We build assembly and packing cells for makers of small goods, and most cells need a quick arm that lifts a part, carries it across and sets it down.
We want our own two-axis pick-and-place unit for these cells.

1. Volume: 60 units a year.
2. It moves a gripper in one upright plane, over a full window 200 mm long and 100 mm high. The tool face stays upright.
3. Load: 2 kg including the gripper, with 40 m/s² available along the transfer.
4. Duty: 30 cycles a minute over two shifts, each 200 mm across with 50 mm lifts, leaving 0.4 s for gripping.
5. Set-down repeats within 0.5 mm.
6. In a jam the tool face may see 510 N backwards or 255 N downwards. Nothing may break or stay bent.
7. Units stand side by side: at most 120 mm wide, 400 mm high and 1,050 mm long over the whole sweep. Keep 110 mm free between the tool mount and the table.
8. One person fits it: 15 kg at most.
9. Our tables take four M8 screws from below on 210 x 70 mm, with two 5 mm dowels 210 mm apart. Grippers use four M5 on a 35 mm square with 7 mm centring sleeves. The cabinet has 72 V DC servo controllers and nine-pole M23 motor cables.
10. The cells are dry and guarded, at 10 to 40 °C, with cardboard fibre in the air. Flexing drive cables are our main cause of stops, so avoid them.
11. After a power cut the load may sink, but nothing may be damaged.
12. This is a premium unit. Cost matters less than running time.

We have CNC mills and lathes, grinding, sheet-metal work, welding and printing, and outside suppliers for castings, mouldings, heat treatment, coatings, rubber and motion parts.

## Design

**What has to move, and what can stand still**

The payload is small beside the machinery that moves it. The obvious layout is a vertical axis carried on a horizontal one. With a 1.8 kg horizontal slide, a 2 kg vertical module, its 1 kg slide and the 2 kg load, one motor has to accelerate 6.8 kg. At 40 m/s² that is 272 N, and the vertical motor's cable flexes on every cycle.

I put both motors on the frame instead, one above the other, each pushing a slide along X. Three links join the slides to the tool. Equal strokes carry the tool along; unequal strokes raise or lower it. The moving mass is about 6.2 kg with the load, so 40 m/s² takes 248 N shared by two motors, and no drive cable moves.

Over 200 mm that acceleration peaks at √(0.2 × 40) = 2.8 m/s. A screw of 20 mm lead would turn at about 8,500 rpm. A belt would reach the speed, but it brings pulleys and tensioning into the fibre dust. I choose tubular linear motors: a 37 mm stator with a 20 mm magnet slider, 255 N peak and 50 N lasting.

**Links and lift**

The top and middle links form a parallelogram with pins 45 mm apart, which keeps the tool face upright. The lower link shares the tool's lower pin with the middle link. All three are 138 mm between pins, and the slide pins of the middle and lower links are 119 mm apart in height. For 120 mm of Z each link swings between level and 60°, and the strokes differ by at most 138 × (1 − cos 60°) = 69 mm.

Links of 125 mm would reach 73° and cost 88 mm of stroke difference. Links of 170 mm would lift less: the motors' peak at mid-height would fall to about 190 N. At 138 mm it is 255 × 2 × tan 25.5° = 244 N, the lowest anywhere in the travel.

Each slide has 280 mm of stroke. A window 100 mm high loses 54 mm of that to the links, so 226 mm of length remains.

The worst transfer load falls on the lower motor at the bottom and on the upper one at the top, where their links lie level and carry the whole tool end. Each then needs about (2.4 + 1.9) × 40 + 14 = 186 N. For the regular cycle I allow 0.4 s across and 0.2 s for each lift, which is 5 m/s² in both. Transfer takes about 40 N per motor and lifting 42 N, including weight but not wiper friction.

**A rail that travels**

A fixed rail would have to stand out over the work area. So the rail moves with the slide, and two narrow carriages stay in the housing, their centres 41 mm apart. At full reach the hinge is 361 mm ahead of the front carriage. If 255 N lands on one slide, that carriage sees 255 × 402 / 41 = 2.5 kN, against its 5.35 kN rating. The 15 x 12.5 mm rail bends about 8 mm; under the payload alone it bends about 0.8 mm.

The slider should carry as little of that bending as possible. An M8 screw holds it to the front plate between spherical washers, in an upright slot of 10 x 20 mm, so it floats 6 mm up and down. That covers the payload's sag, but in a full jam at full reach the last millimetre or two still loads the slider. Greased PTFE plates let the joint slip. A disc spring presses with 330 N, above the motor's 255 N, so there is no play along the slider.

**Hinges inside a 60 mm width**

An ordinary ball bearing of 8 mm bore is 22 mm across, too big for a 19 mm eye. Sealed needle bearings of 8 x 12 x 12 mm fit and carry 2.6 kN static. With 510 N pushed back at the tool's centre and the parallelogram at 60°, the middle link carries 510 N through one bearing at each end. The pins are hardened and ground because the needles run on them. Acetal thrust rings leave 0.05 mm to each cheek.

The top and lower links are 60 mm wide trusses. Axial stress in their side bars is only a few MPa; the width and crossed webs are there to stop the tool racking sideways.

**Ends of travel**

Inward, each front plate meets a sliding bar backed by rubber. The bar gives 2.8 mm and then meets metal, 0.2 mm before the plate would touch the wiper. Outward, a steel plate on the rail's end meets two rubber buffers in the housing. I estimate 9 kN in a full-speed crash; what that does to the links and hinges is to be worked out, then tested. About 7 kN of it also shears the one M5 screw between rail and front plate, at 7,000 / 14.2 = 490 MPa, past a class 8.8 screw's shear yield of about 370 MPa; that joint needs a cross dowel. Below, a buffer under the top link lands on the middle link about 3 mm past the Z stroke. Above, a heel on the lower link meets another.

There is no brake. On a power cut a cabinet relay shorts the motor phases so that they slow the slides, and the tool sinks onto its buffer.

**Making 60 a year**

Sixty units don't repay casting tools, and the bores and joint faces would need machining anyway. The structural pieces are milled from aluminium: 6061 for the fixed ones, and 7075 for the front plates, links, tool plate and carriage plate. Most are anodised. Both modules use the same housing, so that set-up makes 120 a year. Each hinge's bearing seats are one bore finished right through, which keeps them in line. Pins, rings, sleeves and clamping cylinders are turned; rubber pads and PTFE plates are cut from sheet. The rail end plate is 42CrMo4, tempered to 38 HRC.

I buy the motors, guides, wipers, needle bearings, link buffers and screws. The rails are tapped from below, so their tops stay closed to fibre. Each stator has wipers at both ends and a fixed M23 plug at the rear.

**Assembly and service**

The guide goes into the housing from below and the stator from behind, up to a dowel that also clocks it. Two wedging cylinders clamp it, their screws tightened to 2 N m. Then come wipers, slider, front plate and rail end plate. The connecting block joins the modules, and the stack goes on its column. The links and tool plate go on last. Their pins enter from the far side and push out again once the set screws are loose. Wider windows in the block let a hex key free the lower stator in place.

**Check against the brief**

- Volume: met; nothing needs a casting or moulding tool.
- Window: met, 226 mm long at 100 mm high; the tool face stays upright.
- 2 kg at 40 m/s²: 186 N of 255 N, but by estimate missed at full speed. At 2.8 m/s back-EMF takes 255 / 15 × 2.8 = 48 V of the 72 V; through about 2.9 Ω the rest gives 140 N. The motor needs a winding under 2.2 Ω for the same force per amp; to be tested at speed on 72 V.
- 30 cycles a minute: about 42 N of the lasting 50 N before friction; heating at 40 °C and wear over two shifts to be tested.
- Repeat within 0.5 mm: to be tested. The rail's sag changes with load and reach, so set-down points must be taught with the load on.
- Jam loads: lasting damage to be tested. The motors don't hold position everywhere. They resist 510 N only near mid-height, about 255 N at the top and bottom, and at worst 244 N downwards, less the weight.
- Size: met, 100 mm wide, 361 mm high and about 952 mm swept. The lowest tool edge is 127 mm above the table, with the tool resting on its buffer.
- Mass: met by estimate, 11 kg.
- Interfaces: met for table (M8 on 210 x 70 mm, 5 mm dowel holes 210 mm apart), gripper (M5 on a 35 mm square, 7 mm seats) and motor cables (nine-pole M23).
- Fibre and cables: no drive cable flexes; wiper life to be tested.
- Power cut: to be tested once the inward stop has a margin, and it depends on the cabinet relay, which the brief doesn't list; the buyer must be asked to fit it.
- Cost: not costed.

The weakest spot is the inward stop. It takes about 5 J. A slide braked by the relay can bring all of that, and a driven crash at 3 m/s about 14 J. At 5 J I estimate 400 MPa at the root of the lower front plate's tab, close to what 7075 will bear. This stays open: the bar needs a longer stroke and a bigger pad, and the tab a thicker root, though the front grows longer. Until then the controllers must guard that end.

design.py (build123d, millimetres) builds the pieces and their assembly, and ends with product, the parts list, where each made piece names the folder of its shop programs. Its other words: bodies: what moves as one, the first standing still; joins: how the copies of a body hold; joints: a tree, each at 0 in the pose drawn; flexible: thin and springy; stops: copies that meet at the end of a range; loops: pins that close a linkage; cables: drawn only; order: each copy with the way it comes from, and how far; show: about six seconds of the product at work; stands: false if it is held, hung or bolted down; mounted: what a wall, door or bench holds; yearly: how many are made in a year; spec: the ratings, loads, sizes and flows of such a product; drives: what moves each axis; tools: tool points with their payload. Part 1 of 2:

FILE: design.py
"""Two-axis pick-and-place unit: two tubular linear motor modules and a three-link parallel mechanism, on a stand."""
import math

from build123d import *


# ---- Shop standards
PITCH = {2.5: 0.45, 3: 0.5, 4: 0.7, 5: 0.8, 6: 1, 8: 1.25}  # ISO coarse threads
CLEAR = {2.5: 2.9, 4: 4.5, 5: 5.5, 6: 6.6}  # ISO 273 medium
CAP_HEAD = {5: (8.5, 4), 6: (10, 5)}  # head diameter, key
SUNK_HEAD = {2.5: (4.7, 1.5), 5: (11.2, 3)}  # countersunk, M5 to ISO 10642: head diameter, key
SHOULDER_D, SHOULDER_L, SHOULDER_M, SHOULDER_HEAD = 5, 10, 4, 9  # shoulder screw 5 x 10, M4
BUTTON_HEAD = {4: (7.6, 2.5), 8: (14, 5)}  # ISO 7380: head diameter, key
LEAD = 0.3  # lead-in at a hole's mouth
SEAT_D, SEAT_DEEP = 7, 2  # milled seat for a 7 mm centring sleeve
SLEEVE_L, SLEEVE_PLAY = 3.8, 0.02
DOWEL_D, DOWEL_L, DOWEL_IN, DOWEL_X = 5, 16, 10, 15  # ISO 8734, m6 in blind H7 holes at both ends of the column
DOWEL_OUT = DOWEL_L - DOWEL_IN

# ---- Stand
BASE_L, BASE_W, BASE_T, BASE_R, BASE_EDGE = 250, 100, 20, 2, 1
BENCH_X, BENCH_Y, BENCH_THREAD = 105, 35, 13  # four blind M8 and two dowel holes in the underside, for the machine's table
FOOT_L, FOOT_W, FOOT_T, FOOT_R = 86, 44, 10, 3
FOOT_X, FOOT_Y, FOOT_THREAD = 35, 15.5, 12
COLUMN_L, COLUMN_W, COLUMN_H, COLUMN_R = 80, 20, 75, 2
COLUMN_X, COLUMN_SINK_D, COLUMN_SINK = 30, 11, 44  # M6 up into the adapter plate, driven through the base
ADAPTER_T = 10

# ---- Module housing; heights count from the slider's axis
BODY_L, BODY_W = 138, 60
HOUSING_TOP, HOUSING_BOTTOM = 25, -55
STATOR_D, STATOR_LEAD = 37, 0.5
STATOR_SEAT = STATOR_D + 0.04  # F7 for a 37 mm tubular stator
CHANNEL_W, CHANNEL_TOP = 36, -20.5
RIB_T, RIB_GAP, RIB_R = 4, 16, 4.2  # two ribs in the channel, behind the carriages, are the outer stop
BAY_D, BAY_Y = 7, 20.5  # behind each rib a bay in the wall holds the tail of a buffer
KEY_D, KEY_L, KEY_Y, KEY_Z, KEY_IN_BOX, KEY_PLAY = 4, 30, 15, 19, 5, 0.05  # an ISO 8734 dowel in the rear face stops and clocks the stator
KEY_SEAT = KEY_D - 0.02  # reamed under size: a press fit
CORNER_X, CORNER_Y, CORNER_SEAT_D = 55, 23.5, 9
TOP_THREAD, BOTTOM_THREAD = 12, 15
PATTERN, SIDE_Z, SIDE_THREAD = 35, 1, 9  # a square of M5 holes with centring seats
TIE_SINK_D, TIE_SINK = 9.2, 10  # two long M5 screws up into the connecting block
CLAMP_X, CLAMP_Y, CLAMP_D, CLAMP_THREAD = 40, 22, 11, 9
CLAMP_PLAY, CLAMP_FROM, CLAMP_L, CLAMP_SINK_D, CLAMP_SINK = 0.08, 1.5, 15, 8.8, 6
WING_XS, WING_Y, WING_R, WING_ROOT, WING_THREAD = (-46, -10), 21.5, 4.5, 3.2, 10.5  # pocket and M5 holes for the carriage plate
LABEL_L, LABEL_W, LABEL_T = 52, 26, 0.2

# ---- Connecting block and stop bars
BLOCK_H = 50
WINDOW_W, WINDOW_H, WINDOW_Z, WINDOW_R, WINDOW_DEEP = 19, 35, 25.5, 3, 14
KEY_ROOM = 12  # the far windows are this much wider, so that a hex key frees the lower stator in place
ACCESS_D, TIE_THREAD = 9.5, 12  # screw and driver pass through the windows' floors
BAR_W, BAR_H, BAR_OUT = 12, 10, 35
BAR_SUNK_TOP, BAR_PLAY = 4.5, 0.1  # the upper bar lies this deep in its groove, the lower one wholly
HEAD_X, HEAD_L, HEAD_W, HEAD_DROP, HEAD_R = 8, 30, 26, 8, 3.2  # each bar is a plunger, whose head slides in a pocket of the block
BAR_GIVE, BAR_STEP = 2.8, 2  # after that stroke the head meets a step of its pocket, before the front plate is at the wiper
PAD_T, PAD_W, PAD_H, PAD_SQUEEZE = 8, 20, 10, 0.5  # behind the head, which covers all of it
BAR_SCREW_X, BAR_THREAD, BAR_SCREW_PLAY = 18, 9.5, 0.2  # a shoulder screw in a slot keeps the bar in its groove

# ---- Guide: low-profile rail of size 15, two short carriages
RAIL_W, RAIL_H, RAIL_Z, RAIL_OUT = 15, 12.5, -48.5, 406.5  # as long as the stroke, the carriages and the buffers need
RAIL_PITCH, RAIL_THREAD = 60, 7  # the kind that is tapped M5 from below, so that its top is closed
RAIL_IN, RAIL_PLAY, RELIEF_D, RELIEF_IN = 14, 0.04, 4, 1  # pocket in the front plate, with drilled corners
CARRIAGE_L, CARRIAGE_BLOCK, CARRIAGE_W, CARRIAGE_H, CARRIAGE_GAP = 40.1, 23, 34, 24, 4.5
CARRIAGE_Y, CARRIAGE_THREAD, NIPPLE_Z = 13, 6, 18.5
CARRIAGE_X, CARRIAGE_PITCH = -52, 41  # as far apart as the stroke allows on this rail
CARRIAGE_XS = (CARRIAGE_X, CARRIAGE_X + CARRIAGE_PITCH)
SADDLE_XS, SADDLE_T, WING_T, SADDLE_PLAY, WING_PLAY, SADDLE_R = (-64, 4), 4, 7, 0.04, 0.2, 2  # carriage plate
SADDLE_SINK_D, SADDLE_SINK = 8, 2.3  # the screws have room to let the carriages lie against the shoulder
SEAT_YS = (-CARRIAGE_W / 2, CARRIAGE_W / 2 + 0.2)  # the carriages lie against the near shoulder and clear the far one
END_W, END_H, END_T, END_R, END_GROOVE, END_PLAY, END_SCREW = 30, 15, 6, 2, 0.5, 0.2, 6
BUFFER_L, BUFFER_W = 8, (END_W - RIB_GAP) / 2  # as high as the end plate, so that plate and rib each cover all of it

# ---- Stator; x counts from the middle of the housing
STATOR_FRONT, STATOR_REAR = -89, 125
YOKE_BORE, LINER_BORE, LINER_D, END_WALL = 33, 20.2, 22, 9
REAR_LIP_X, REAR_LIP_L = 95, 3.5  # the bearing ends at the rear wiper's lip, which the slider's full diameter never leaves
SPIGOT_D, SPIGOT_PLAY, SCRAPER_D = 24, 0.1, 20.5  # that lip sits on a spigot of the wiper, which reaches into the stator
DUCT_D, DUCT_Y, DUCT_X = 2, 14, 91  # takes the rear nipple's grease to the bearing's side of the lip
COILS, COIL_D, COIL_W, COIL_PITCH, COIL_FIRST = 12, 30, 9, 10, -68.5
STRIP_W, STRIP_T, STRIP_END = 8, 0.6, 56
BOARD_X, BOARD_L, BOARD_W, BOARD_T, BOARD_Z = 53, 62, 16, 1, 12.8
HALL_XS, CHIP_X, HEADER_X, HEADER_H = (59, 69), 80, 106, 2.5  # the Hall sensors are a quarter period apart
BOX_X, BOX_L, BOX_W, BOX_FROM, BOX_TOP, BOX_WALL = 101.5, 36, 38, 4.5, 32.5, 2.5
PLUG_Z, PLUG_D, PLUG_NECK_D, PLUG_BORE, PLUG_FLANGE, PLUG_FLANGE_T, PLUG_HOLES = 58.5, 24, 20, 16, 26, 2.5, 20
PLUG_BACK, PLUG_WAIST, PLUG_RING, PLUG_END, PLUG_FLATS, PLUG_GRIP_R = -12.5, 12.5, 24.5, 40, 21, 4.5
COVER_D, COVER_SEAM, COVER_RIB = 24.6, 9, 9  # the cover on the plug's back
PLUG_THREAD_D, PLUG_NOSE = 23, 3  # M23 x 1, for the nut of a nine-pole M23 motor cable plug
INSERT_X, INSERT_L, PLUG_KEY_W, PLUG_KEY_H = 18, 12, 2, 1.2  # the key in the mouth turns the cable plug right before it meets the pins
WIPER_D, WIPER_NOSE, WIPER_R, WIPER_FLAT, FRONT_SKIRT, REAR_SKIRT = 45, 12, 4, -20.5, 20, 25
LIP_D, LIP_SEAT, WIPER_SCREW_X, WIPER_HOLES_R = 28, 4, 10, 16.5
WIPER_NIPPLE_X, WIPER_NIPPLE_Y = -4, 21.5

# ---- Slider and its coupling
SLIDER_D, SLIDER_L, SLIDER_SUNK, SLIDER_TAIL, TAIL_CONE, TAIL_ANGLE = 20, 500, 4.5, 8, 7, 15
TAIL_KEY, TAIL_SOCKET = 8, 6  # a hex key holds the slider while its screw is tightened
MAGNETS, MAGNET_D, MAGNET_L, POLE_PITCH, SLIDER_PLUG, SLIDER_NOSE, SLIDER_THREAD = 22, 19, 16, 20, 32, 3, 12
WASHER_D, WASHER_SET = 17, 5.3  # DIN 6319 for M8
DISC_SPRING_OD, DISC_SPRING_ID, DISC_SPRING_T, DISC_SPRING_L0, DISC_SPRING_H0 = 16, 8.2, 0.6, 1.05, 0.45  # DIN 2093 B
SPRING_H = 0.8  # fitted; it then presses with 330 N, more than the motor's peak, so the coupling stays shut
FLOAT, FLOAT_SIDE = 6, 1  # the slider floats so far up and down in its plate when the rail bends, and so far sideways
FLOAT_D, RECESS_D = 8 + 2 * FLOAT_SIDE, SLIDER_D + 2 * FLOAT_SIDE  # widths of the oblongs for the screw and for the slider
SLIDE_T, SLIDE_H, SLIDE_PLAY = 0.5, 25, 0.4  # a slide plate under each conical seat
RECESS_DEEP = SLIDER_SUNK + SPRING_H + WASHER_SET + SLIDE_T
LOWER_SINK, UPPER_SINK = 0.5, 3  # pockets for the front slide plates
FLOAT_L, FLOAT_CONE = 4.5, 7.5  # room for the front washers and the screw's head to float, cut into the lug's root
LIP_ROOM_D, LIP_ROOM = 24, 1.5  # for the wiper's lip while the stop bar gives

# ---- Front plates; heights count from the slider's axis
PLATE_W, PLATE_T, PLATE_BOTTOM, PIN_X = 40, 17, -54, -29
UPPER_TOP, LOWER_TOP, TAB_TOP, TAB_W, TAB_R = 25, 12, 30, 15, 2
TAB_ROOT = 8  # the tab hangs on the walls between this radius and the slider's recess, which take the stop bar's force
PIN_GAP, TOP_PIN, LOWER_PIN = 45, 15.5, -18.5
MIDDLE_PIN = TOP_PIN - PIN_GAP
SCALLOP_D = 17.4  # the washers' way in under the top lug
LEDGE_W, LEDGE_H, LEDGE_T, LEDGE_ROOT = 10, 10, 11, 3.5  # on the far side of the lower plate; it carries the heel buffer

# ---- Links, hinges and tool plate
LINK_L, LINK_H, EYE_R, NECK_R = 138, 13, 9.5, 5.5
TRUSS_W, TRUSS_BAR, TRUSS_WEB, TRUSS_ANGLE, TRUSS_R = 60, 6, 4.5, 22, 3.5
MIDDLE_W, SIDE_GAP = 12, 0.5
FORK_W, SLOT_W = PLATE_W + 2 * SIDE_GAP, MIDDLE_W + 2 * SIDE_GAP
CHEEK_LEAD = 0.4  # lead-in round the nose of each cheek of a fork or slot
PIN_D, PIN_PLAY = 5, 0.01  # h6 in the bearings and the H7 eyes: with its set screws loose, a pin pushes out by hand
JOURNAL_D, JOURNAL_CONE = 8, 1  # behind its near eye a pin is the needles' race
BEARING_D, BEARING_B, CUP_WALL, SEAL_B, NEEDLE_D, NEEDLES = 12, 12, 0.5, 2, 1.5, 15  # HK0812-2RS, 2.6 kN static
BEARING_BORE, BEARING_SUNK = BEARING_D - 0.02, 1.2  # R7
RING_D, RING_BORE, RING_SUNK, RING_PRESS, RING_PLAY = 16, 12.2, 1.5, 0.06, 0.05  # thrust rings, with that much play to each cheek
RING_T = RING_SUNK + SIDE_GAP - RING_PLAY
LIFT_BUFFER_D, LIFT_BUFFER_L, LIFT_BUFFER_M, LIFT_BUFFER_STUD, LIFT_BUFFER_THREAD, LIFT_BUFFER_X = 10, 8, 4, 6, 7.5, 76  # under the top link's crossing
HEEL_L, HEEL_BELOW, HEEL_TOE, HEEL_ROOT, HEEL_R = 30.5, 9, 5, 10.5, 2  # on the lower link's far cheek, behind the front plate
HEEL_LEVER, HEEL_BUFFER_L, BUFFER_PLATE = 24, 12, 1
RISING = 63  # at this slope of the lower link its heel lies level on the heel buffer; the Z stroke takes 60
HEEL_X, HEEL_Y, LEDGE_TOP = PIN_X + HEEL_LEVER, (TRUSS_W + FORK_W) / 4, LOWER_PIN - HEEL_BELOW - HEEL_BUFFER_L
TOOL_W, TOOL_H, TOOL_T, TOOL_R, TOOL_PIN_X = 60, 68, 13, 1, 23
TOOL_PILOT_D, TOOL_THREAD = 8, 9.5

# ---- Pose and travel
STROKE, Z_STROKE = 280, 120
UPPER_OUT, UPPER_ANGLE = 56, 33.8  # the upper slide's way out from its stop bar; the parallelogram's slope
BODY_Z = BASE_T + COLUMN_H + ADAPTER_T
LOWER_Z = BODY_Z - HOUSING_BOTTOM
BLOCK_Z = LOWER_Z + HOUSING_TOP
UPPER_Z = BLOCK_Z + BLOCK_H - HOUSING_BOTTOM
HOME_X = -BODY_L / 2 - BAR_OUT
RIB_X = HOME_X - STROKE + RAIL_OUT - BUFFER_L  # the ribs' rear face
KEY_IN = KEY_L - KEY_IN_BOX - (BOX_X - BOX_L / 2 - BODY_L / 2)
UPPER_X = HOME_X - UPPER_OUT
PIN_SPAN = UPPER_Z + MIDDLE_PIN - LOWER_Z - LOWER_PIN
LOWER_ANGLE = math.degrees(math.asin(PIN_SPAN / LINK_L - math.sin(math.radians(UPPER_ANGLE))))
KNEE_X = UPPER_X + PIN_X - LINK_L * math.cos(math.radians(UPPER_ANGLE))  # the pin that the middle and lower links share
KNEE_Z = UPPER_Z + MIDDLE_PIN - LINK_L * math.sin(math.radians(UPPER_ANGLE))
LOWER_X = KNEE_X + LINK_L * math.cos(math.radians(LOWER_ANGLE)) - PIN_X
LOWER_OUT = HOME_X - LOWER_X

UP, DOWN, FRONT, REAR, NEAR, FAR = (0, 0, 1), (0, 0, -1), (-1, 0, 0), (1, 0, 0), (0, -1, 0), (0, 1, 0)
SIDES = (-1, 1)
ON_FLOOR = (Align.CENTER, Align.CENTER, Align.MIN)


def four(x, y):
    return [(i * x, j * y) for i in SIDES for j in SIDES]


CLAMPS = [(s * CLAMP_X, CLAMP_Y) for s in SIDES]
CORNERS, SQUARE = four(CORNER_X, CORNER_Y), four(PATTERN / 2, PATTERN / 2)
BENCH_HOLES, BENCH_DOWELS = four(BENCH_X, BENCH_Y), [(s * BENCH_X, 0) for s in SIDES]
PIN_ENDS = ((-1, PIN_D), (1, JOURNAL_D))  # the side of an eye, and its bore
WINGS = [(x, s * WING_Y) for x in WING_XS for s in SIDES]
CARRIAGE_HOLES = [(x, s * CARRIAGE_Y) for x in CARRIAGE_XS for s in SIDES]
TOOL_HOLES = [(i * PATTERN / 2, j * PATTERN / 2) for i in (-1, 0, 1) for j in (-1, 0, 1) if i or j]


def facing(point, way):
    """A place whose z axis points out of a face."""
    return Plane(origin=point, z_dir=way).location


def thread(size, deep):
    """The steps of a blind tapped hole: the thread, and its core three pitches deeper."""
    return (size, deep), (round(size - PITCH[size], 1), deep + 3 * PITCH[size])


def hole(*steps, lead=LEAD):
    """A stepped hole below z = 0, from (diameter, depth) pairs, with a 45 degree lead-in."""
    outline, level = [(0, 0), (steps[0][0] / 2 + lead, 0)], lead
    for d, deep in steps:
        outline += [(d / 2, -level), (d / 2, -deep)]
        level = deep
    with BuildPart() as cutter:
        with BuildSketch(Plane.XZ):
            Polygon(*dict.fromkeys(outline), (0, -level), align=None)
        revolve(axis=Axis.Z)
    return cutter.part


def dowel_hole(deep, d=DOWEL_D):
    """Reamed for that much of a dowel, and blind."""
    return hole((d, deep + 0.5), (round(d - 0.2, 1), deep + 1.5))


def countersunk(size, deep):
    return hole((CLEAR[size], deep), lead=(SUNK_HEAD[size][0] - CLEAR[size]) / 2)


def turned(*outline):
    """A solid about the z axis, from (diameter, z) pairs."""
    with BuildPart() as solid:
        with BuildSketch(Plane.XZ):
            Polygon(*[(d / 2, z) for d, z in outline], align=None)
        revolve(axis=Axis.Z)
    return solid.part


def barrel(d, x0, x1, bore=0):
    """A cylinder or tube about the x axis."""
    with BuildPart() as solid:
        with BuildSketch(Plane.YZ.offset(x0)):
            Circle(d / 2)
            if bore:
                Circle(bore / 2, mode=Mode.SUBTRACT)
        extrude(amount=x1 - x0)
    return solid.part


# ======== Stand
def make_base_plate():
    with BuildPart() as plate:
        with BuildSketch():
            RectangleRounded(BASE_L, BASE_W, BASE_R)
        extrude(amount=BASE_T)
        chamfer(plate.edges().group_by(Axis.Z)[0] + plate.edges().group_by(Axis.Z)[-1], BASE_EDGE)
        with Locations([(x, y, BASE_T) for x, y in four(FOOT_X, FOOT_Y)]):
            add(hole(*thread(5, FOOT_THREAD)), mode=Mode.SUBTRACT)
        with Locations([(s * DOWEL_X, 0, BASE_T) for s in SIDES]):
            add(dowel_hole(DOWEL_OUT), mode=Mode.SUBTRACT)
        with Locations([facing((s * COLUMN_X, 0, 0), DOWN) for s in SIDES]):
            add(hole((COLUMN_SINK_D, BASE_T)), mode=Mode.SUBTRACT)
        with Locations([facing((x, y, 0), DOWN) for x, y in BENCH_HOLES]):
            add(hole(*thread(8, BENCH_THREAD)), mode=Mode.SUBTRACT)
        with Locations([facing((x, y, 0), DOWN) for x, y in BENCH_DOWELS]):
            add(dowel_hole(DOWEL_IN), mode=Mode.SUBTRACT)
    return plate.part


def make_column():
    with BuildPart() as column:
        with BuildSketch():
            RectangleRounded(FOOT_L, FOOT_W, FOOT_R)
        extrude(amount=FOOT_T)
        with BuildSketch():
            RectangleRounded(COLUMN_L, COLUMN_W, COLUMN_R)
        extrude(amount=COLUMN_H)
        with Locations([facing((x, y, 0), DOWN) for x, y in four(FOOT_X, FOOT_Y)]):
            add(hole((CLEAR[5], FOOT_T)), mode=Mode.SUBTRACT)
        with Locations([facing((s * COLUMN_X, 0, 0), DOWN) for s in SIDES]):
            add(hole((COLUMN_SINK_D, COLUMN_SINK), (CLEAR[6], COLUMN_H)), mode=Mode.SUBTRACT)
        with Locations([facing((s * DOWEL_X, 0, z), way) for s in SIDES for z, way in ((0, DOWN), (COLUMN_H, UP))]):
            add(dowel_hole(DOWEL_IN), mode=Mode.SUBTRACT)
    return column.part


def make_adapter_plate():
    with BuildPart() as plate:
        Box(BODY_L, BODY_W, ADAPTER_T, align=ON_FLOOR)
        with Locations([(x, y, ADAPTER_T) for x, y in CORNERS]):
            add(hole((SEAT_D, SEAT_DEEP), (CLEAR[5], ADAPTER_T)), mode=Mode.SUBTRACT)
        with Locations([facing((s * COLUMN_X, 0, 0), DOWN) for s in SIDES]):
            add(hole((6, ADAPTER_T)), mode=Mode.SUBTRACT)
        with Locations([facing((s * DOWEL_X, 0, 0), DOWN) for s in SIDES]):
            add(dowel_hole(DOWEL_OUT), mode=Mode.SUBTRACT)
    return plate.part


def make_centring_sleeve():
    with BuildPart() as sleeve:
        Cylinder((SEAT_D - SLEEVE_PLAY) / 2, SLEEVE_L)
        chamfer(sleeve.edges().filter_by(GeomType.CIRCLE), LEAD)
        Hole(CLEAR[5] / 2)
    return sleeve.part


# ======== Fixed pieces of the modules
def guide_outline(xs, play=0, wing_play=0, corner=SADDLE_R):
    """The guide's channel between two x, with its two wings; with play, the carriage plate that lies in it."""
    side, wing_r = (CHANNEL_W - play) / 2, WING_R - wing_play
    with BuildSketch() as outline:
        with Locations((sum(xs) / 2, 0)):
            RectangleRounded(xs[1] - xs[0], 2 * side, corner)
        with Locations((sum(WING_XS) / 2, 0)):
            RectangleRounded(WING_XS[1] - WING_XS[0] + 2 * wing_r, 2 * (WING_Y + wing_r), wing_r)
        fillet([v for v in outline.vertices() if abs(abs(v.Y) - side) < 0.01 and xs[0] + 2 * corner < v.X < xs[1] - 2 * corner], WING_ROOT)
    return outline.sketch


def channel_outline(end):
    """The channel from -end to end, narrowed by the two ribs."""
    with BuildSketch() as outline:
        add(guide_outline((-end, RIB_X - RIB_T), corner=RIB_R))
        with Locations(((RIB_X + end) / 2, 0)):
            RectangleRounded(end - RIB_X, CHANNEL_W, RIB_R)
        Rectangle(end, RIB_GAP)
    return outline.sketch


def bay_outline(side):
    """The bay behind the near (-1) or the far (1) rib."""
    with BuildSketch() as outline:
        with Locations((RIB_X + BAY_D / 2, side * (BAY_Y + RIB_GAP / 2) / 2)):
            SlotCenterToCenter(BAY_Y - RIB_GAP / 2, BAY_D, rotation=90)
    return outline.sketch


def make_housing():
    with BuildPart() as housing:
        with Locations((0, 0, HOUSING_BOTTOM)):
            Box(BODY_L, BODY_W, HOUSING_TOP - HOUSING_BOTTOM, align=ON_FLOOR)
        with BuildSketch(Plane.XY.offset(HOUSING_BOTTOM)):  # the guide's channel
            add(channel_outline(BODY_L))
        extrude(amount=CHANNEL_TOP - HOUSING_BOTTOM, mode=Mode.SUBTRACT)
        with BuildSketch(Plane.XY.offset(HOUSING_BOTTOM)):
            add([bay_outline(s) for s in SIDES])
        extrude(amount=RAIL_Z + END_H - HOUSING_BOTTOM, mode=Mode.SUBTRACT)
        with Locations([facing((s * BODY_L / 2, 0, 0), (s, 0, 0)) for s in SIDES]):  # the stator's seat
            add(hole((STATOR_SEAT, BODY_L / 2), lead=STATOR_LEAD), mode=Mode.SUBTRACT)
        with Locations(facing((BODY_L / 2, KEY_Y, KEY_Z), REAR)):
            add(dowel_hole(KEY_IN, KEY_SEAT), mode=Mode.SUBTRACT)
        with Locations([(x, y, HOUSING_TOP) for x, y in CLAMPS]):
            add(hole((CLAMP_D, HOUSING_TOP), *thread(5, HOUSING_TOP + CLAMP_THREAD)), mode=Mode.SUBTRACT)
        with Locations([(x, y, HOUSING_TOP) for x, y in CORNERS]):
            add(hole((CORNER_SEAT_D, SEAT_DEEP), *thread(5, TOP_THREAD)), mode=Mode.SUBTRACT)
        with Locations([(x, y, HOUSING_TOP) for x, y in SQUARE]):
            add(hole((SEAT_D, SEAT_DEEP)), mode=Mode.SUBTRACT)
        with Locations([(0, s * CORNER_Y, HOUSING_TOP) for s in SIDES]):
            add(hole((CORNER_SEAT_D, SEAT_DEEP), (CLEAR[5], HOUSING_TOP - HOUSING_BOTTOM)), mode=Mode.SUBTRACT)
        with Locations([facing((0, s * CORNER_Y, HOUSING_BOTTOM), DOWN) for s in SIDES]):
            add(hole((TIE_SINK_D, TIE_SINK), lead=0), mode=Mode.SUBTRACT)
        with Locations([facing((x, y, HOUSING_BOTTOM), DOWN) for x, y in CORNERS]):
            add(hole((SEAT_D, SEAT_DEEP), *thread(5, BOTTOM_THREAD)), mode=Mode.SUBTRACT)
        with Locations([facing((x, y, CHANNEL_TOP), DOWN) for x, y in WINGS]):
            add(hole(*thread(5, WING_THREAD)), mode=Mode.SUBTRACT)
        with Locations([facing((x, s * BODY_W / 2, SIDE_Z + z), (0, s, 0)) for s in SIDES for x, z in SQUARE]):
            add(hole((SEAT_D, SEAT_DEEP), *thread(5, SIDE_THREAD)), mode=Mode.SUBTRACT)
    return housing.part


def buffer_outline():
    """The far buffer from above, with x = 0 on its rib."""
    with BuildSketch() as outline:
        with Locations((0, RIB_GAP / 2)):
            Rectangle(BUFFER_L, BUFFER_W, align=(Align.MIN, Align.MIN))
            Rectangle(BAY_D / 2, BAY_Y - RIB_GAP / 2, align=(Align.MIN, Align.MIN))
        with Locations((BAY_D / 2, BAY_Y)):
            Circle(BAY_D / 2)
    return outline.sketch


def make_buffer():
    """Oil-proof rubber of 90 Shore A. A pair takes 9 J in 4 mm with 5.5 kN, a bare slide at 3 m/s. In a crash it takes 14 J in 4.8 mm with 9 kN, its half of the whole mechanism and 2 kg."""
    with BuildPart() as pad:
        extrude(buffer_outline(), amount=END_H)
    return pad.part


def make_clamping_cylinder():
    """Stands on z = 0 beside the stator; its scoop wedges against the stator's tube. Its screw takes 2 N m, no more: that is 4 kN and 90 MPa on the scoop."""
    with BuildPart() as clamp:
        Cylinder((CLAMP_D - CLAMP_PLAY) / 2, CLAMP_L, align=ON_FLOOR)
        chamfer(clamp.edges().filter_by(GeomType.CIRCLE), LEAD)
        with Locations((0, 0, CLAMP_L)):
            add(hole((CLAMP_SINK_D, CLAMP_SINK), (CLEAR[5], CLAMP_L), lead=0), mode=Mode.SUBTRACT)
        with Locations((0, -CLAMP_Y, -CLAMP_FROM)):
            add(barrel(STATOR_D, -CLAMP_D, CLAMP_D), mode=Mode.SUBTRACT)
    return clamp.part


def make_carriage_plate():
    """Hangs from z = 0. Its near shoulder lines the carriages up with the stator."""
    with BuildPart() as plate:
        extrude(guide_outline(SADDLE_XS, SADDLE_PLAY, WING_PLAY), amount=-WING_T)
        with BuildSketch(Plane.XY.offset(-SADDLE_T)):
            with Locations((0, SEAT_YS[0])):
                Rectangle(2 * BODY_L, SEAT_YS[1] - SEAT_YS[0], align=(Align.CENTER, Align.MIN))
        extrude(amount=-WING_T, mode=Mode.SUBTRACT)
        with Locations(CARRIAGE_HOLES):
            add(hole((SADDLE_SINK_D, SADDLE_SINK), (CLEAR[4], WING_T), lead=0), mode=Mode.SUBTRACT)
        with Locations(WINGS):
            add(hole((CLEAR[5], WING_T)), mode=Mode.SUBTRACT)
    return plate.part


def head_outline(give=0, play=0):
    """A stop bar's head from above, with x = 0 at the block's front face; with give, the room that it slides in."""
    with BuildSketch() as outline:
        with Locations((HEAD_X, 0)):
            RectangleRounded(HEAD_L + give, HEAD_W - play, HEAD_R, align=(Align.MIN, Align.CENTER))
    return outline.sketch


def bar_outline(give=0, play=0):
    """The head with the shank before it."""
    with BuildSketch() as outline:
        add(head_outline(give, play))
        with Locations((HEAD_X, 0)):
            Rectangle(HEAD_X + BAR_OUT, BAR_W - play, align=(Align.MAX, Align.CENTER))
        fillet([v for v in outline.vertices() if v.X > 0 and abs(v.Y) < BAR_W / 2 + 0.01], HEAD_R)
    return outline.sketch


def bar_room():
    """(outline, depth below the groove's floor): the groove, the pad's bay, and the head's pocket."""
    pad = PAD_T - PAD_SQUEEZE
    return [(bar_outline(pad), 0), (head_outline(pad), HEAD_DROP - BAR_STEP), (head_outline(BAR_GIVE), HEAD_DROP)]


def window_outlines(side):
    """The two windows of the near (-1) or the far (1) side."""
    wider = KEY_ROOM if side > 0 else 0
    with BuildSketch() as outlines:
        with Locations([(s * (CORNER_X - wider / 2), WINDOW_Z) for s in SIDES]):
            RectangleRounded(WINDOW_W + wider, WINDOW_H, WINDOW_R)
    return outlines.sketch


def make_connecting_block():
    with BuildPart() as block:
        Box(BODY_L, BODY_W, BLOCK_H, align=ON_FLOOR)
        for s in SIDES:
            with BuildSketch(Plane.XZ.offset(-s * BODY_W / 2)):
                add(window_outlines(s))
            extrude(amount=s * WINDOW_DEEP, mode=Mode.SUBTRACT)
        with Locations([facing((x, y, 0), DOWN) for x, y in CLAMPS]):  # for the hex key
            add(hole((CLEAR[5], BLOCK_H / 2)), mode=Mode.SUBTRACT)
        with Locations([(x, y, BLOCK_H) for x, y in CORNERS]):
            add(hole((SEAT_D, SEAT_DEEP), (CLEAR[5], BLOCK_H / 2)), mode=Mode.SUBTRACT)
        with Locations([facing((x, y, 0), DOWN) for x, y in CORNERS]):
            add(hole((ACCESS_D, BLOCK_H / 2)), mode=Mode.SUBTRACT)
        with Locations([facing((x, y, 0), DOWN) for x, y in SQUARE[::3]]):
            add(hole((SEAT_D, SEAT_DEEP)), mode=Mode.SUBTRACT)
        with Locations([facing((0, s * CORNER_Y, 0), DOWN) for s in SIDES]):
            add(hole(*thread(5, TIE_THREAD)), mode=Mode.SUBTRACT)
        for floor, s in ((BLOCK_H - BAR_SUNK_TOP, 1), (BAR_H + BAR_PLAY, -1)):  # room for the stop bars
            for outline, below in bar_room():
                with BuildSketch(Plane.XY.offset(floor - s * below)):
                    with Locations((-BODY_L / 2, 0)):
                        add(outline)
                extrude(amount=s * (below + BAR_H + BAR_PLAY), mode=Mode.SUBTRACT)
            with Locations(facing((BAR_SCREW_X - BODY_L / 2, 0, floor - s * HEAD_DROP), (0, 0, s))):
                add(hole(*thread(SHOULDER_M, BAR_THREAD), lead=0), mode=Mode.SUBTRACT)
    return block.part


def bar_slots():
    """(outline, depth below the bar's top): for the screw's head, and for its shoulder."""
    slots = []
    for d, deep in ((SHOULDER_HEAD + 1, BAR_H + HEAD_DROP - SHOULDER_L + BAR_PLAY), (SHOULDER_D + 2 * BAR_SCREW_PLAY, BAR_H + HEAD_DROP)):
        with BuildSketch() as slot:
            with Locations((BAR_SCREW_X - BAR_GIVE / 2, 0)):
                SlotCenterToCenter(BAR_GIVE, d)
        slots.append((slot.sketch, deep))
    return slots


def make_stop_bar():
    """Its shank lies on z = 0. The pad holds its head against the pocket's front wall with 300 N, so the motor can home against it."""
    with BuildPart() as bar:
        extrude(bar_outline(play=BAR_PLAY), amount=BAR_H)
        extrude(head_outline(play=BAR_PLAY), amount=-HEAD_DROP)
        for slot, deep in bar_slots():
            with BuildSketch(Plane.XY.offset(BAR_H)):
                add(slot)
            extrude(amount=-deep, mode=Mode.SUBTRACT)
    return bar.part


def pad_outline():
    with BuildSketch() as outline:
        RectangleRounded(PAD_H, PAD_W, 0.5)
    return outline.sketch


def make_stop_pad():
    """Oil-proof rubber of 90 Shore A. Over the bar's stroke it takes 5 J, with 3.8 kN at the end."""
    with BuildPart() as pad:
        extrude(pad_outline(), amount=PAD_T)
    return pad.part


# ======== Moving pieces
def lug(face_x, pin_x, z):
    """A hinge lug from the side."""
    with BuildSketch() as outline:
        with Locations((pin_x, z)):
            Circle(EYE_R)
        with Locations(((face_x + pin_x) / 2, z)):
            Rectangle(abs(face_x - pin_x), 2 * EYE_R)
    return outline.sketch


def bearing_bore(width):
    """One half of a hinge's bore, with the seat for a thrust ring."""
    return hole((RING_D, RING_SUNK), (BEARING_BORE, width / 2))


def cheek_leads(x, z, gap, nose):
    """The chamfers on the two cheeks of a fork or slot, round the half of the eye that looks toward nose."""
    with BuildPart() as chamfer_ring:
        with BuildSketch(Plane.YZ):
            Polygon((CHEEK_LEAD - EYE_R, 0), (-EYE_R - CHEEK_LEAD, 0), (-EYE_R - CHEEK_LEAD, -2 * CHEEK_LEAD), align=None)
        revolve(axis=Axis.Z, revolution_arc=180)
    return [Plane(origin=(x, s * gap / 2, z), x_dir=nose, z_dir=(0, -s, 0)) * chamfer_ring.part for s in SIDES]


def upper_outline():
    with BuildSketch() as outline:
        with Locations((0, PLATE_BOTTOM)):
            Rectangle(PLATE_W, UPPER_TOP - PLATE_BOTTOM, align=(Align.CENTER, Align.MIN))
    return outline.sketch


def lower_outline():
    """The tab reaches up to the lower stop bar."""
    with BuildSketch() as outline:
        with Locations((0, PLATE_BOTTOM)):
            Rectangle(PLATE_W, LOWER_TOP - PLATE_BOTTOM, align=(Align.CENTER, Align.MIN))
            Rectangle(TAB_W, TAB_TOP - PLATE_BOTTOM, align=(Align.CENTER, Align.MIN))
        _, shoulders, top = outline.vertices().group_by(Axis.Y)
        fillet([v for v in shoulders if abs(v.X) < TAB_W], TAB_ROOT)
        fillet([v for v in outline.vertices() if v.Y > TAB_TOP - 1 or (v.Y > 0 and abs(v.X) > PLATE_W / 2 - 1)], TAB_R)
    return outline.sketch


def ledge_outline():
    with BuildSketch() as outline:
        add(lower_outline())
        with Locations((PLATE_W / 2, LEDGE_TOP)):
            Rectangle(LEDGE_W, LEDGE_H, align=(Align.MIN, Align.MAX))
        fillet([v for v in outline.vertices() if abs(v.X - PLATE_W / 2) < 0.01 and abs(v.Y - LEDGE_TOP + LEDGE_H) < 0.01], LEDGE_ROOT)
    return outline.sketch


def oblong(d):
    """Upright about the slider's axis, and as much longer than wide as the coupling floats."""
    with BuildSketch() as outline:
        SlotCenterToCenter(2 * (FLOAT - FLOAT_SIDE), d, rotation=90)
    return outline.sketch


def slide_outline():
    with BuildSketch() as outline:
        add(oblong(RECESS_D - SLIDE_PLAY))
        Rectangle(RECESS_D, SLIDE_H, mode=Mode.INTERSECT)
        add(oblong(FLOAT_D), mode=Mode.SUBTRACT)
    return outline.sketch


def make_slide_plate():
    """Carbon-filled PTFE, greased. On its two plates a coupling slips at about 33 N, so the rail keeps the side load."""
    with BuildPart() as plate:
        extrude(slide_outline(), amount=SLIDE_T)
    return plate.part


def front_plate(outline, pins, sink):
    """The origin is where the slider's axis meets the rear face. The first pin has the bearings."""
    with BuildPart() as plate:
        with BuildSketch(Plane.YZ):
            add(outline)
        extrude(amount=-PLATE_T)
        with BuildSketch(Plane.XZ):
            for z in pins:
                add(lug(-PLATE_T, PIN_X, z))
        extrude(amount=PLATE_W / 2, both=True)
        with Locations([facing((PIN_X, s * PLATE_W / 2, pins[0]), (0, s, 0)) for s in SIDES]):
            add(bearing_bore(PLATE_W), mode=Mode.SUBTRACT)
        add(barrel(LIP_ROOM_D, -LIP_ROOM, 0), mode=Mode.SUBTRACT)
        for d, x, deep in ((RECESS_D, 0, RECESS_DEEP), (FLOAT_D, 0, PLATE_T), (RECESS_D, sink - PLATE_T, FLOAT_L)):  # the coupling's room
            with BuildSketch(Plane.YZ.offset(x)):
                add(oblong(d))
            extrude(amount=-deep, mode=Mode.SUBTRACT)
        with BuildSketch(Plane(origin=(sink - PLATE_T - FLOAT_L, 0, 0), x_dir=NEAR, z_dir=FRONT)):
            add(oblong(RECESS_D))
        extrude(amount=FLOAT_CONE, taper=45, mode=Mode.SUBTRACT)
        with BuildSketch(Plane.YZ):  # the rail's pocket
            with Locations((0, RAIL_Z + (RAIL_H + RAIL_PLAY) / 2)):
                Rectangle(RAIL_W + RAIL_PLAY, RAIL_H + RAIL_PLAY)
                with Locations(four(RAIL_W / 2 - RELIEF_IN, RAIL_H / 2 - RELIEF_IN)):
                    Circle(RELIEF_D / 2)
        extrude(amount=-RAIL_IN, mode=Mode.SUBTRACT)
        with Locations(facing((-RAIL_IN / 2, 0, PLATE_BOTTOM), DOWN)):
            add(countersunk(5, RAIL_Z - PLATE_BOTTOM), mode=Mode.SUBTRACT)
    return plate.part


def make_lower_front_plate():
    with BuildPart() as plate:
        add(front_plate(lower_outline(), [LOWER_PIN], LOWER_SINK))
        with BuildSketch(Plane.YZ):
            add(ledge_outline())
            add(lower_outline(), mode=Mode.SUBTRACT)
        extrude(amount=-LEDGE_T)
        with Locations((HEEL_X, HEEL_Y, LEDGE_TOP)):
            add(hole((LIFT_BUFFER_M, LEDGE_H + LEDGE_ROOT), lead=0), mode=Mode.SUBTRACT)
    return plate.part


def make_upper_front_plate():
    with BuildPart() as plate:
        add(front_plate(upper_outline(), [TOP_PIN, MIDDLE_PIN], UPPER_SINK))
        add(barrel(SCALLOP_D, PIN_X - EYE_R, -PLATE_T), mode=Mode.SUBTRACT)
        with BuildSketch(Plane.YZ.offset(-PLATE_T)):  # the middle link's slot
            with Locations((0, MIDDLE_PIN)):
                Rectangle(SLOT_W, 2 * EYE_R)
        extrude(amount=PIN_X, mode=Mode.SUBTRACT)
        add(cheek_leads(PIN_X, MIDDLE_PIN, SLOT_W, FRONT), mode=Mode.SUBTRACT)
        for s, d in PIN_ENDS:
            with Locations(facing((PIN_X, s * PLATE_W / 2, MIDDLE_PIN), (0, s, 0))):
                add(hole((d, PLATE_W / 2)), mode=Mode.SUBTRACT)
        with Locations([facing((PIN_X, s * (PLATE_W + SLOT_W) / 4, MIDDLE_PIN - EYE_R), DOWN) for s in SIDES]):
            add(hole((3, EYE_R), lead=0), mode=Mode.SUBTRACT)  # set screws
    return plate.part


def make_rail_end_plate():
    """The origin is in the middle of the face that looks along the rail. Tempered to 38 HRC, it yields at over 10 kN."""
    with BuildPart() as plate:
        with BuildSketch(Plane.YZ):
            RectangleRounded(END_W, END_H, END_R)
        extrude(amount=END_T)
        with BuildSketch(Plane.YZ):  # the groove clocks it on the rail
            Rectangle(RAIL_W + END_PLAY, END_H)
        extrude(amount=END_GROOVE, mode=Mode.SUBTRACT)
        with Locations(facing((END_T, 0, (RAIL_H - END_H) / 2), REAR)):
            add(hole((CLEAR[END_SCREW], END_T)), mode=Mode.SUBTRACT)
    return plate.part


def heel_outline():
    """From the side, about its pin, as it lies on its buffer."""
    with BuildSketch() as outline:
        with Locations((0, -HEEL_BELOW)):
            Polygon((0, 0), (HEEL_L, 0), (HEEL_L, HEEL_TOE), (0, HEEL_ROOT), align=None)
        fillet(outline.vertices().group_by(Axis.X)[-1], HEEL_R)
    return outline.sketch


def link_outline(heel=False):
    """A link from the side, from the eye at the origin to the eye at LINK_L."""
    with BuildSketch() as outline:
        Rectangle(LINK_L, LINK_H, align=(Align.MIN, Align.CENTER))
        with Locations((0, 0), (LINK_L, 0)):
            Circle(EYE_R)
        if heel:
            with Locations((LINK_L, 0)):
                add(heel_outline(), rotation=RISING)
        fillet([v for v in outline.vertices() for x in (0, LINK_L) if abs(v.Y) > 0.01 and abs(math.hypot(v.X - x, v.Y) - EYE_R) < 0.01], NECK_R)
    return outline.sketch


def truss_openings():
    """The two forks and the two triangles that leave the crossed webs and the side bars."""
    slope, mid, inner = math.tan(math.radians(TRUSS_ANGLE)), LINK_L / 2, TRUSS_W / 2 - TRUSS_BAR
    rise = TRUSS_WEB / 2 / math.cos(math.radians(TRUSS_ANGLE))
    root, reach = (FORK_W / 2 + rise) / slope, (inner - rise) / slope
    with BuildSketch() as openings:
        for s in SIDES:
            mouth = mid + s * (mid + 2 * EYE_R)
            Polygon((mid + s * rise / slope, 0), (mid + s * root, -s * FORK_W / 2), (mouth, -s * FORK_W / 2), (mouth, s * FORK_W / 2), (mid + s * root, s * FORK_W / 2), align=None)
            Polygon((mid, s * rise), (mid + s * reach, s * inner), (mid - s * reach, s * inner), align=None)
        fillet(openings.vertices(), TRUSS_R)
    return openings.sketch


def truss_link(heel=False):
    with BuildPart() as link:
        with BuildSketch(Plane.XZ):
            add(link_outline())
        extrude(amount=TRUSS_W / 2, both=True)
        extrude(truss_openings(), amount=EYE_R, both=True, mode=Mode.SUBTRACT)
        add(cheek_leads(0, 0, FORK_W, FRONT) + cheek_leads(LINK_L, 0, FORK_W, REAR), mode=Mode.SUBTRACT)
        if heel:
            with BuildPart() as cheek:
                with BuildSketch(Plane.XZ.offset(-FORK_W / 2)):
                    add(link_outline(heel))
                extrude(amount=(FORK_W - TRUSS_W) / 2)
                chamfer(cheek.faces().sort_by(Axis.Y)[0].edges(), CHEEK_LEAD)
                split(bisect_by=Plane.YZ.offset(LINK_L))
        for s, d in PIN_ENDS:
            with Locations([facing((x, s * TRUSS_W / 2, 0), (0, s, 0)) for x in (0, LINK_L)]):
                add(hole((d, TRUSS_W / 2)), mode=Mode.SUBTRACT)
        with Locations([facing((x, s * (TRUSS_W + FORK_W) / 4, -EYE_R), DOWN) for x in (0, LINK_L) for s in SIDES]):
            add(hole((3, EYE_R), lead=0), mode=Mode.SUBTRACT)  # set screws
    return link.part


def make_truss_link():
    """The top link."""
    with BuildPart() as link:
        add(truss_link())
        with Locations(facing((LIFT_BUFFER_X, 0, -LINK_H / 2), DOWN)):
            add(hole(*thread(LIFT_BUFFER_M, LIFT_BUFFER_THREAD), lead=0), mode=Mode.SUBTRACT)
    return link.part


def make_lower_truss_link():
    """Its heel is the lift's upper stop. Even with the rubber gone, it meets the buffer's stud at 88 degrees, short of dead centre."""
    return truss_link(heel=True)


def make_middle_link():
    with BuildPart() as link:
        with BuildSketch(Plane.XZ):
            add(link_outline())
        extrude(amount=MIDDLE_W / 2, both=True)
        with Locations([facing((x, s * MIDDLE_W / 2, 0), (0, s, 0)) for x in (0, LINK_L) for s in SIDES]):
            add(bearing_bore(MIDDLE_W), mode=Mode.SUBTRACT)
    return link.part


def make_tool_plate():
    """The origin is in the middle of the tool face."""
    with BuildPart() as plate:
        with BuildSketch(Plane.YZ):
            RectangleRounded(TOOL_W, TOOL_H, TOOL_R)
        extrude(amount=TOOL_T)
        with BuildSketch(Plane.XZ):
            for s in SIDES:
                add(lug(TOOL_T, TOOL_PIN_X, s * PIN_GAP / 2))
        extrude(amount=PLATE_W / 2, both=True)
        with BuildSketch(Plane.YZ.offset(TOOL_T)):  # the middle link's slot
            with Locations((0, -PIN_GAP / 2)):
                Rectangle(SLOT_W, 2 * EYE_R)
        extrude(amount=TOOL_PIN_X, mode=Mode.SUBTRACT)
        add(cheek_leads(TOOL_PIN_X, -PIN_GAP / 2, SLOT_W, REAR), mode=Mode.SUBTRACT)
        with Locations([facing((TOOL_PIN_X, s * PLATE_W / 2, k * PIN_GAP / 2), (0, s, 0)) for s in SIDES for k in SIDES]):
            add(bearing_bore(PLATE_W), mode=Mode.SUBTRACT)
        with Locations([facing((0, y, z), FRONT) for y, z in TOOL_HOLES if z]):
            add(hole((SEAT_D, SEAT_DEEP), *thread(5, TOOL_THREAD)), mode=Mode.SUBTRACT)
        with Locations([facing((0, y, z), FRONT) for y, z in TOOL_HOLES if not z]):
            add(hole((SEAT_D, SEAT_DEEP), (5, TOOL_T)), mode=Mode.SUBTRACT)
        with Locations(facing((0, 0, 0), FRONT)):
            add(hole((TOOL_PILOT_D, TOOL_T)), mode=Mode.SUBTRACT)
    return plate.part


def pin_outline(length, gap):
    """(diameter, z) from the near end to the far one. The shoulder stops on the near cheek, and the cone behind it opens the bearings' seals."""
    nose, race, end, shoulder = PIN_D - PIN_PLAY, JOURNAL_D - PIN_PLAY, length / 2, -gap / 2
    return [(nose - 2 * LEAD, -end), (nose, LEAD - end), (nose, shoulder), (race - 2 * LEAD, shoulder), (race, shoulder + JOURNAL_CONE), (race, end - LEAD), (race - 2 * LEAD, end)]


def pin(length, gap):
    return turned((0, -length / 2), *pin_outline(length, gap), (0, length / 2))


def make_long_pin():
    return pin(TRUSS_W, FORK_W)


def make_short_pin():
    return pin(PLATE_W, SLOT_W)


def make_thrust_ring():
    """Pressed into its seat, so that it stays there while the fork goes on. It runs on the cheek, and covers the gap outside the bearing's seal."""
    with BuildPart() as ring:
        Cylinder((RING_D + RING_PRESS) / 2, RING_T, align=ON_FLOOR)
        chamfer(ring.edges().filter_by(GeomType.CIRCLE), LEAD)
        Hole(RING_BORE / 2)
    return ring.part


# ======== Bought: stator
def make_stator_tube():
    with BuildPart() as tube:
        add(barrel(STATOR_D, STATOR_FRONT, STATOR_REAR))
        chamfer(tube.edges().filter_by(GeomType.CIRCLE), STATOR_LEAD)
        add(barrel(YOKE_BORE, STATOR_FRONT, STATOR_REAR), mode=Mode.SUBTRACT)
        with BuildSketch():  # the leads' window
            with Locations((BOX_X, 0)):
                RectangleRounded(22, 12, 3)
        extrude(amount=STATOR_D, mode=Mode.SUBTRACT)
    return tube.part


def make_coil_carrier():
    """Its bore is the slider's plain bearing."""
    bay_from = COIL_FIRST + COILS * COIL_PITCH
    with BuildPart() as carrier:
        add(barrel(COIL_D, STATOR_FRONT, STATOR_REAR))
        add(barrel(YOKE_BORE, STATOR_FRONT, COIL_FIRST - 1))
        add(barrel(YOKE_BORE, bay_from, STATOR_REAR))
        with Locations([(COIL_FIRST + k * COIL_PITCH, 0, 0) for k in range(COILS)]):
            add(barrel(YOKE_BORE, 0, COIL_W, LINER_D), mode=Mode.SUBTRACT)
        with Locations((bay_from, 0, BOARD_Z)):  # the sensor board's bay
            Box(STATOR_REAR - END_WALL - bay_from, STATOR_D, STATOR_D, align=(Align.MIN, Align.CENTER, Align.MIN), mode=Mode.SUBTRACT)
        with Locations(facing((STATOR_FRONT, 0, 0), FRONT)):
            add(hole((LINER_BORE, REAR_LIP_X - STATOR_FRONT), lead=1), mode=Mode.SUBTRACT)
        with Locations(facing((STATOR_REAR, 0, 0), REAR)):
            add(hole((SPIGOT_D + SPIGOT_PLAY, STATOR_REAR - REAR_LIP_X), lead=STATOR_LEAD), mode=Mode.SUBTRACT)
        with Locations((0, DUCT_Y, 0)):  # the grease duct
            add(barrel(DUCT_D, DUCT_X - DUCT_D, STATOR_REAR), mode=Mode.SUBTRACT)
        with Locations(facing((DUCT_X, DUCT_Y, 0), FAR)):
            add(hole((DUCT_D - 0.5, DUCT_Y), lead=0), mode=Mode.SUBTRACT)
    return carrier.part


def make_coil():
    return barrel(COIL_D, 0, COIL_W, LINER_D)


def make_coil_link_strip():
    with BuildPart() as strip:
        with Locations((COIL_FIRST, 0, COIL_D / 2)):
            Box(STRIP_END - COIL_FIRST, STRIP_W, STRIP_T, align=(Align.MIN, Align.CENTER, Align.MIN))
    return strip.part


def flat_part(length, width, height):
    with BuildPart() as part:
        Box(length, width, height, align=ON_FLOOR)
    return part.part


def make_sensor_board():
    return flat_part(BOARD_L, BOARD_W, BOARD_T)


def make_hall_sensor():
    return flat_part(3, 3, 1)


def make_microcontroller():
    return flat_part(7, 7, 0.8)


def make_board_header():
    return flat_part(4, 8, HEADER_H)


def make_terminal_box():
    """The stator is ordered with the blind hole for the housing's dowel."""
    with BuildPart() as box:
        with BuildSketch(Plane.XY.offset(BOX_FROM)):
            RectangleRounded(BOX_L, BOX_W, 1.5)
        extrude(amount=BOX_TOP - BOX_FROM)
        chamfer(box.edges().group_by(Axis.Z)[-1], 0.8)
        with BuildSketch(Plane.XY.offset(BOX_FROM)):
            RectangleRounded(BOX_L - 2 * BOX_WALL, BOX_W - 6 * BOX_WALL, 3)
        extrude(amount=BOX_TOP - BOX_FROM - 2 * BOX_WALL, mode=Mode.SUBTRACT)
        add(barrel(STATOR_D, -BOX_L, BOX_L), mode=Mode.SUBTRACT)
        with Locations(facing((-BOX_L / 2, KEY_Y, KEY_Z), FRONT)):
            add(hole((KEY_D + KEY_PLAY, KEY_IN_BOX)), mode=Mode.SUBTRACT)
        with Locations((0, 0, BOX_TOP)):
            add(hole((PLUG_BORE, BOX_TOP), lead=0), mode=Mode.SUBTRACT)
            with Locations(four(PLUG_HOLES / 2, PLUG_HOLES / 2)):
                add(hole((2.5, 2 * BOX_WALL), lead=0), mode=Mode.SUBTRACT)
    return box.part

def make_motor_plug():
    """The angled housing; it stands on z = 0 and opens toward +x."""
    rise, r = PLUG_Z - BOX_TOP, PLUG_D / 2
    with BuildPart() as cover:  # mitred to the head; its seam runs from there down the neck
        with BuildSketch(Plane.XZ):
            Polygon((PLUG_BACK, 0), (-COVER_SEAM, 0), (-COVER_SEAM, rise - COVER_SEAM), (0, rise), (-r, rise + r), (PLUG_BACK, rise + r), align=None)
        extrude(amount=COVER_D, both=True)
        with BuildSketch():
            Circle(COVER_D / 2)
            Rectangle(-PLUG_BACK, COVER_RIB, align=(Align.MAX, Align.CENTER))
        extrude(amount=PLUG_Z, mode=Mode.INTERSECT)
    with BuildPart() as plug:
        with Locations(facing((0, 0, rise), REAR)):
            add(turned((0, -r), (PLUG_D, -r), (PLUG_D, PLUG_RING), (PLUG_D - 4, PLUG_RING), (PLUG_D - 4, PLUG_RING + 2), (PLUG_THREAD_D, PLUG_RING + 2),
                       (PLUG_THREAD_D, PLUG_END - PLUG_NOSE - 1), (PLUG_THREAD_D - 2, PLUG_END - PLUG_NOSE), (PLUG_THREAD_D - 2, PLUG_END), (0, PLUG_END)))
        with BuildSketch(Plane.XZ):  # the head's two mitres
            Polygon((-1, rise), (-1 - PLUG_D, rise + PLUG_D), (-1 - PLUG_D, rise - PLUG_D), align=None)
        extrude(amount=PLUG_D, both=True, mode=Mode.SUBTRACT)
        with Locations([(PLUG_WAIST, s * (PLUG_FLATS / 2 + PLUG_GRIP_R), rise) for s in SIDES]):  # grip hollows
            Cylinder(PLUG_GRIP_R, PLUG_D, mode=Mode.SUBTRACT)
        with BuildSketch():
            RectangleRounded(PLUG_FLANGE, PLUG_FLANGE, 3)
        extrude(amount=PLUG_FLANGE_T)
        Cylinder(PLUG_NECK_D / 2, rise, align=ON_FLOOR)
        Cylinder(PLUG_NECK_D / 2 + 1, 3 * PLUG_FLANGE_T, align=ON_FLOOR)  # swivel collar
        add(cover)
        with Locations([(x, y, PLUG_FLANGE_T) for x, y in four(PLUG_HOLES / 2, PLUG_HOLES / 2)]):
            add(countersunk(2.5, PLUG_FLANGE_T), mode=Mode.SUBTRACT)
        Cylinder(PLUG_BORE / 2, rise + 3, align=ON_FLOOR, mode=Mode.SUBTRACT)
        with Locations((0, 0, rise)):
            add(barrel(PLUG_BORE + 0.4, -r / 2, PLUG_END), mode=Mode.SUBTRACT)
        with Locations((INSERT_X + INSERT_L, 0, rise + PLUG_BORE / 2 - PLUG_KEY_H)):  # the key
            Box(PLUG_END - INSERT_X - INSERT_L, PLUG_KEY_W, 2 * PLUG_KEY_H, align=(Align.MIN, Align.CENTER, Align.MIN))
    return plug.part


def make_plug_insert():
    """Four power pins, and five for supply, sine, cosine and temperature."""
    with BuildPart() as insert:
        Cylinder(PLUG_BORE / 2 + 0.2, INSERT_L, align=ON_FLOOR)
        with PolarLocations(5.2, 4, 0, 180):
            Cylinder(0.75, INSERT_L + 7, align=ON_FLOOR)
        with PolarLocations(5.2, 5, 185, 150):
            Cylinder(0.5, INSERT_L + 7, align=ON_FLOOR)
    return insert.part


def make_plug_o_ring():
    with BuildPart() as ring:
        Torus(PLUG_D / 2 - 1, 1)
    return ring.part


# ======== Bought: slider; x = 0 is its front end
def make_slider_tube():
    return barrel(SLIDER_D, SLIDER_NOSE, SLIDER_L - SLIDER_TAIL, MAGNET_D)


def make_magnet():
    return barrel(MAGNET_D, 0, MAGNET_L)


def make_pole_disc():
    return barrel(MAGNET_D, 0, POLE_PITCH - MAGNET_L)


def make_slider_nose():
    with BuildPart() as nose:
        add(barrel(SLIDER_D, 0, SLIDER_NOSE))
        chamfer(nose.edges().sort_by(Axis.X)[0], 1)
        add(barrel(MAGNET_D, SLIDER_NOSE, SLIDER_PLUG))
        add(barrel(MAGNET_D - 2, SLIDER_THREAD + 2, SLIDER_PLUG), mode=Mode.SUBTRACT)
        with Locations(facing((0, 0, 0), FRONT)):
            add(hole((8, SLIDER_THREAD), lead=0), mode=Mode.SUBTRACT)
    return nose.part


def make_slider_tail():
    """x = 0 is the slider's rear end. Its polished cone has no flat or edge, so it slides back through the wiper's lip as a rod is fitted."""
    tip = SLIDER_D - 2 * TAIL_CONE * math.tan(math.radians(TAIL_ANGLE))
    with BuildPart() as tail:
        with Locations(facing((0, 0, 0), REAR)):
            add(turned((0, 0), (tip, 0), (SLIDER_D, -TAIL_CONE), (SLIDER_D, -SLIDER_TAIL), (MAGNET_D, -SLIDER_TAIL), (MAGNET_D, -SLIDER_PLUG), (MAGNET_D - 2, -SLIDER_PLUG), (MAGNET_D - 2, -SLIDER_TAIL - 2), (0, -SLIDER_TAIL - 2)))
        fillet(tail.edges().filter_by(GeomType.CIRCLE).sort_by(Axis.X)[-2], 5)
        fillet(tail.edges().sort_by(Axis.X)[-1], 1)
        with BuildSketch(Plane.YZ):
            RegularPolygon(TAIL_KEY / 2, 6, major_radius=False)
        extrude(amount=-TAIL_SOCKET, mode=Mode.SUBTRACT)
    return tail.part


# ======== Bought: wipers; x = 0 is the stator's end, and the lip looks toward -x
def wiper(skirt, nipple_side):
    with BuildPart() as body:
        add(barrel(WIPER_D, -WIPER_NOSE, skirt))
        fillet(body.edges().sort_by(Axis.X)[0], WIPER_R)
        split(bisect_by=Plane.XY.offset(WIPER_FLAT))
        with Locations(facing((skirt, 0, 0), REAR)):
            add(hole((STATOR_SEAT, skirt), lead=STATOR_LEAD), mode=Mode.SUBTRACT)
        with Locations(facing((-WIPER_NOSE, 0, 0), FRONT)):
            with PolarLocations(WIPER_HOLES_R, 4, 45):
                add(hole((3, 3), lead=0), mode=Mode.SUBTRACT)
        with Locations([facing((WIPER_SCREW_X, s * WIPER_D / 2, 0), (0, s, 0)) for s in SIDES]):
            add(hole((3, 6), lead=0), mode=Mode.SUBTRACT)
        with Locations(facing((WIPER_NIPPLE_X, nipple_side * WIPER_D / 2, 0), (0, nipple_side, 0))):
            add(hole((8.4, WIPER_D / 2 - WIPER_NIPPLE_Y), (4, 7), (DUCT_D, WIPER_D / 2 - DUCT_Y + DUCT_D), lead=0), mode=Mode.SUBTRACT)
    return body.part


def make_front_wiper():
    with BuildPart() as body:
        add(wiper(FRONT_SKIRT, 1))
        with Locations(facing((0, 0, 0), REAR)):  # the grease chamber
            add(hole((SLIDER_D + 5, WIPER_NOSE / 2), (SLIDER_D + 1, WIPER_NOSE), lead=0), mode=Mode.SUBTRACT)
        with Locations(facing((-WIPER_NOSE, 0, 0), FRONT)):
            add(hole((LIP_D, LIP_SEAT), lead=0), mode=Mode.SUBTRACT)
    return body.part


def make_rear_wiper():
    """All that the slider's tail uncovers at the end of the stroke is the spigot's dry bore, outside the lip."""
    spigot = STATOR_REAR - REAR_LIP_X - REAR_LIP_L
    with BuildPart() as body:
        add(wiper(REAR_SKIRT, -1))
        with Locations((STATOR_REAR - BOX_X - BOX_L / 2 - 0.5, 0, BOX_FROM - 0.5)):  # cut away for the terminal box
            Box(REAR_SKIRT, WIPER_D, WIPER_D, align=(Align.MIN, Align.CENTER, Align.MIN), mode=Mode.SUBTRACT)
        add(barrel(SPIGOT_D, 0, spigot))
        with Locations(facing((-WIPER_NOSE, 0, 0), FRONT)):
            add(hole((SCRAPER_D, LIP_SEAT), (SLIDER_D + 1, WIPER_NOSE + spigot)), mode=Mode.SUBTRACT)
        with Locations((0, -DUCT_Y, 0)):
            add(barrel(DUCT_D - 0.5, WIPER_NIPPLE_X, 0), mode=Mode.SUBTRACT)
    return body.part


def make_front_wiper_lip():
    """Drawn on the slider, which it grips."""
    return turned((LIP_D, -LIP_SEAT), (LIP_D, 0), (SLIDER_D + 4, 0), (SLIDER_D + 1.5, 1.5), (SLIDER_D - 0.2, 1.5), (SLIDER_D + 1.5, -1), (SLIDER_D + 1.5, -LIP_SEAT))


def make_rear_wiper_lip():
    """Bonded to the spigot's end. Drawn on the slider, which it grips, and with its rim in the stator's bore, where it seals."""
    rim = SPIGOT_D + 0.5
    return turned((rim, 0), (rim, REAR_LIP_L), (SLIDER_D + 1, REAR_LIP_L), (SLIDER_D - 0.7, REAR_LIP_L - 0.7), (SLIDER_D + 1, 0))


def make_grease_nipple():
    with BuildPart() as nipple:
        with BuildSketch():
            RegularPolygon(3.5, 6, major_radius=False)
        extrude(amount=2.5)
        add(turned((0, -4), (4, -4), (4, 3.5), (6, 4.5), (6, 5.5), (3, 7), (0, 7)))
        Hole(0.75)
    return nipple.part


# ======== Bought: guide
def rail_section(play=0):
    w = RAIL_W / 2 + play
    with BuildSketch() as section:
        Polygon((0, 0), (w - 0.5, 0), (w, 0.5), (w, 4), (w - 2, 5.5), (w - 2, 8), (w, 9.5), (w, RAIL_H - 0.8 + play), (w - 0.8, RAIL_H + play), (0, RAIL_H + play), align=None)
        mirror(about=Plane.YZ)
    return section.sketch


def make_rail():
    """x = 0 is where it leaves the front plate. It is ordered with an M6 thread in its rear end."""
    with BuildPart() as rail:
        with BuildSketch(Plane.YZ.offset(-RAIL_IN)):
            add(rail_section())
        extrude(amount=RAIL_IN + RAIL_OUT + END_GROOVE)
        with Locations([facing((x, 0, 0), DOWN) for x in range(-RAIL_IN // 2, int(RAIL_OUT), RAIL_PITCH)]):
            add(hole(*thread(5, RAIL_THREAD)), mode=Mode.SUBTRACT)
        with Locations(facing((RAIL_OUT + END_GROOVE, 0, RAIL_H / 2), REAR)):
            add(hole((END_SCREW, RAIL_H)), mode=Mode.SUBTRACT)
    return rail.part
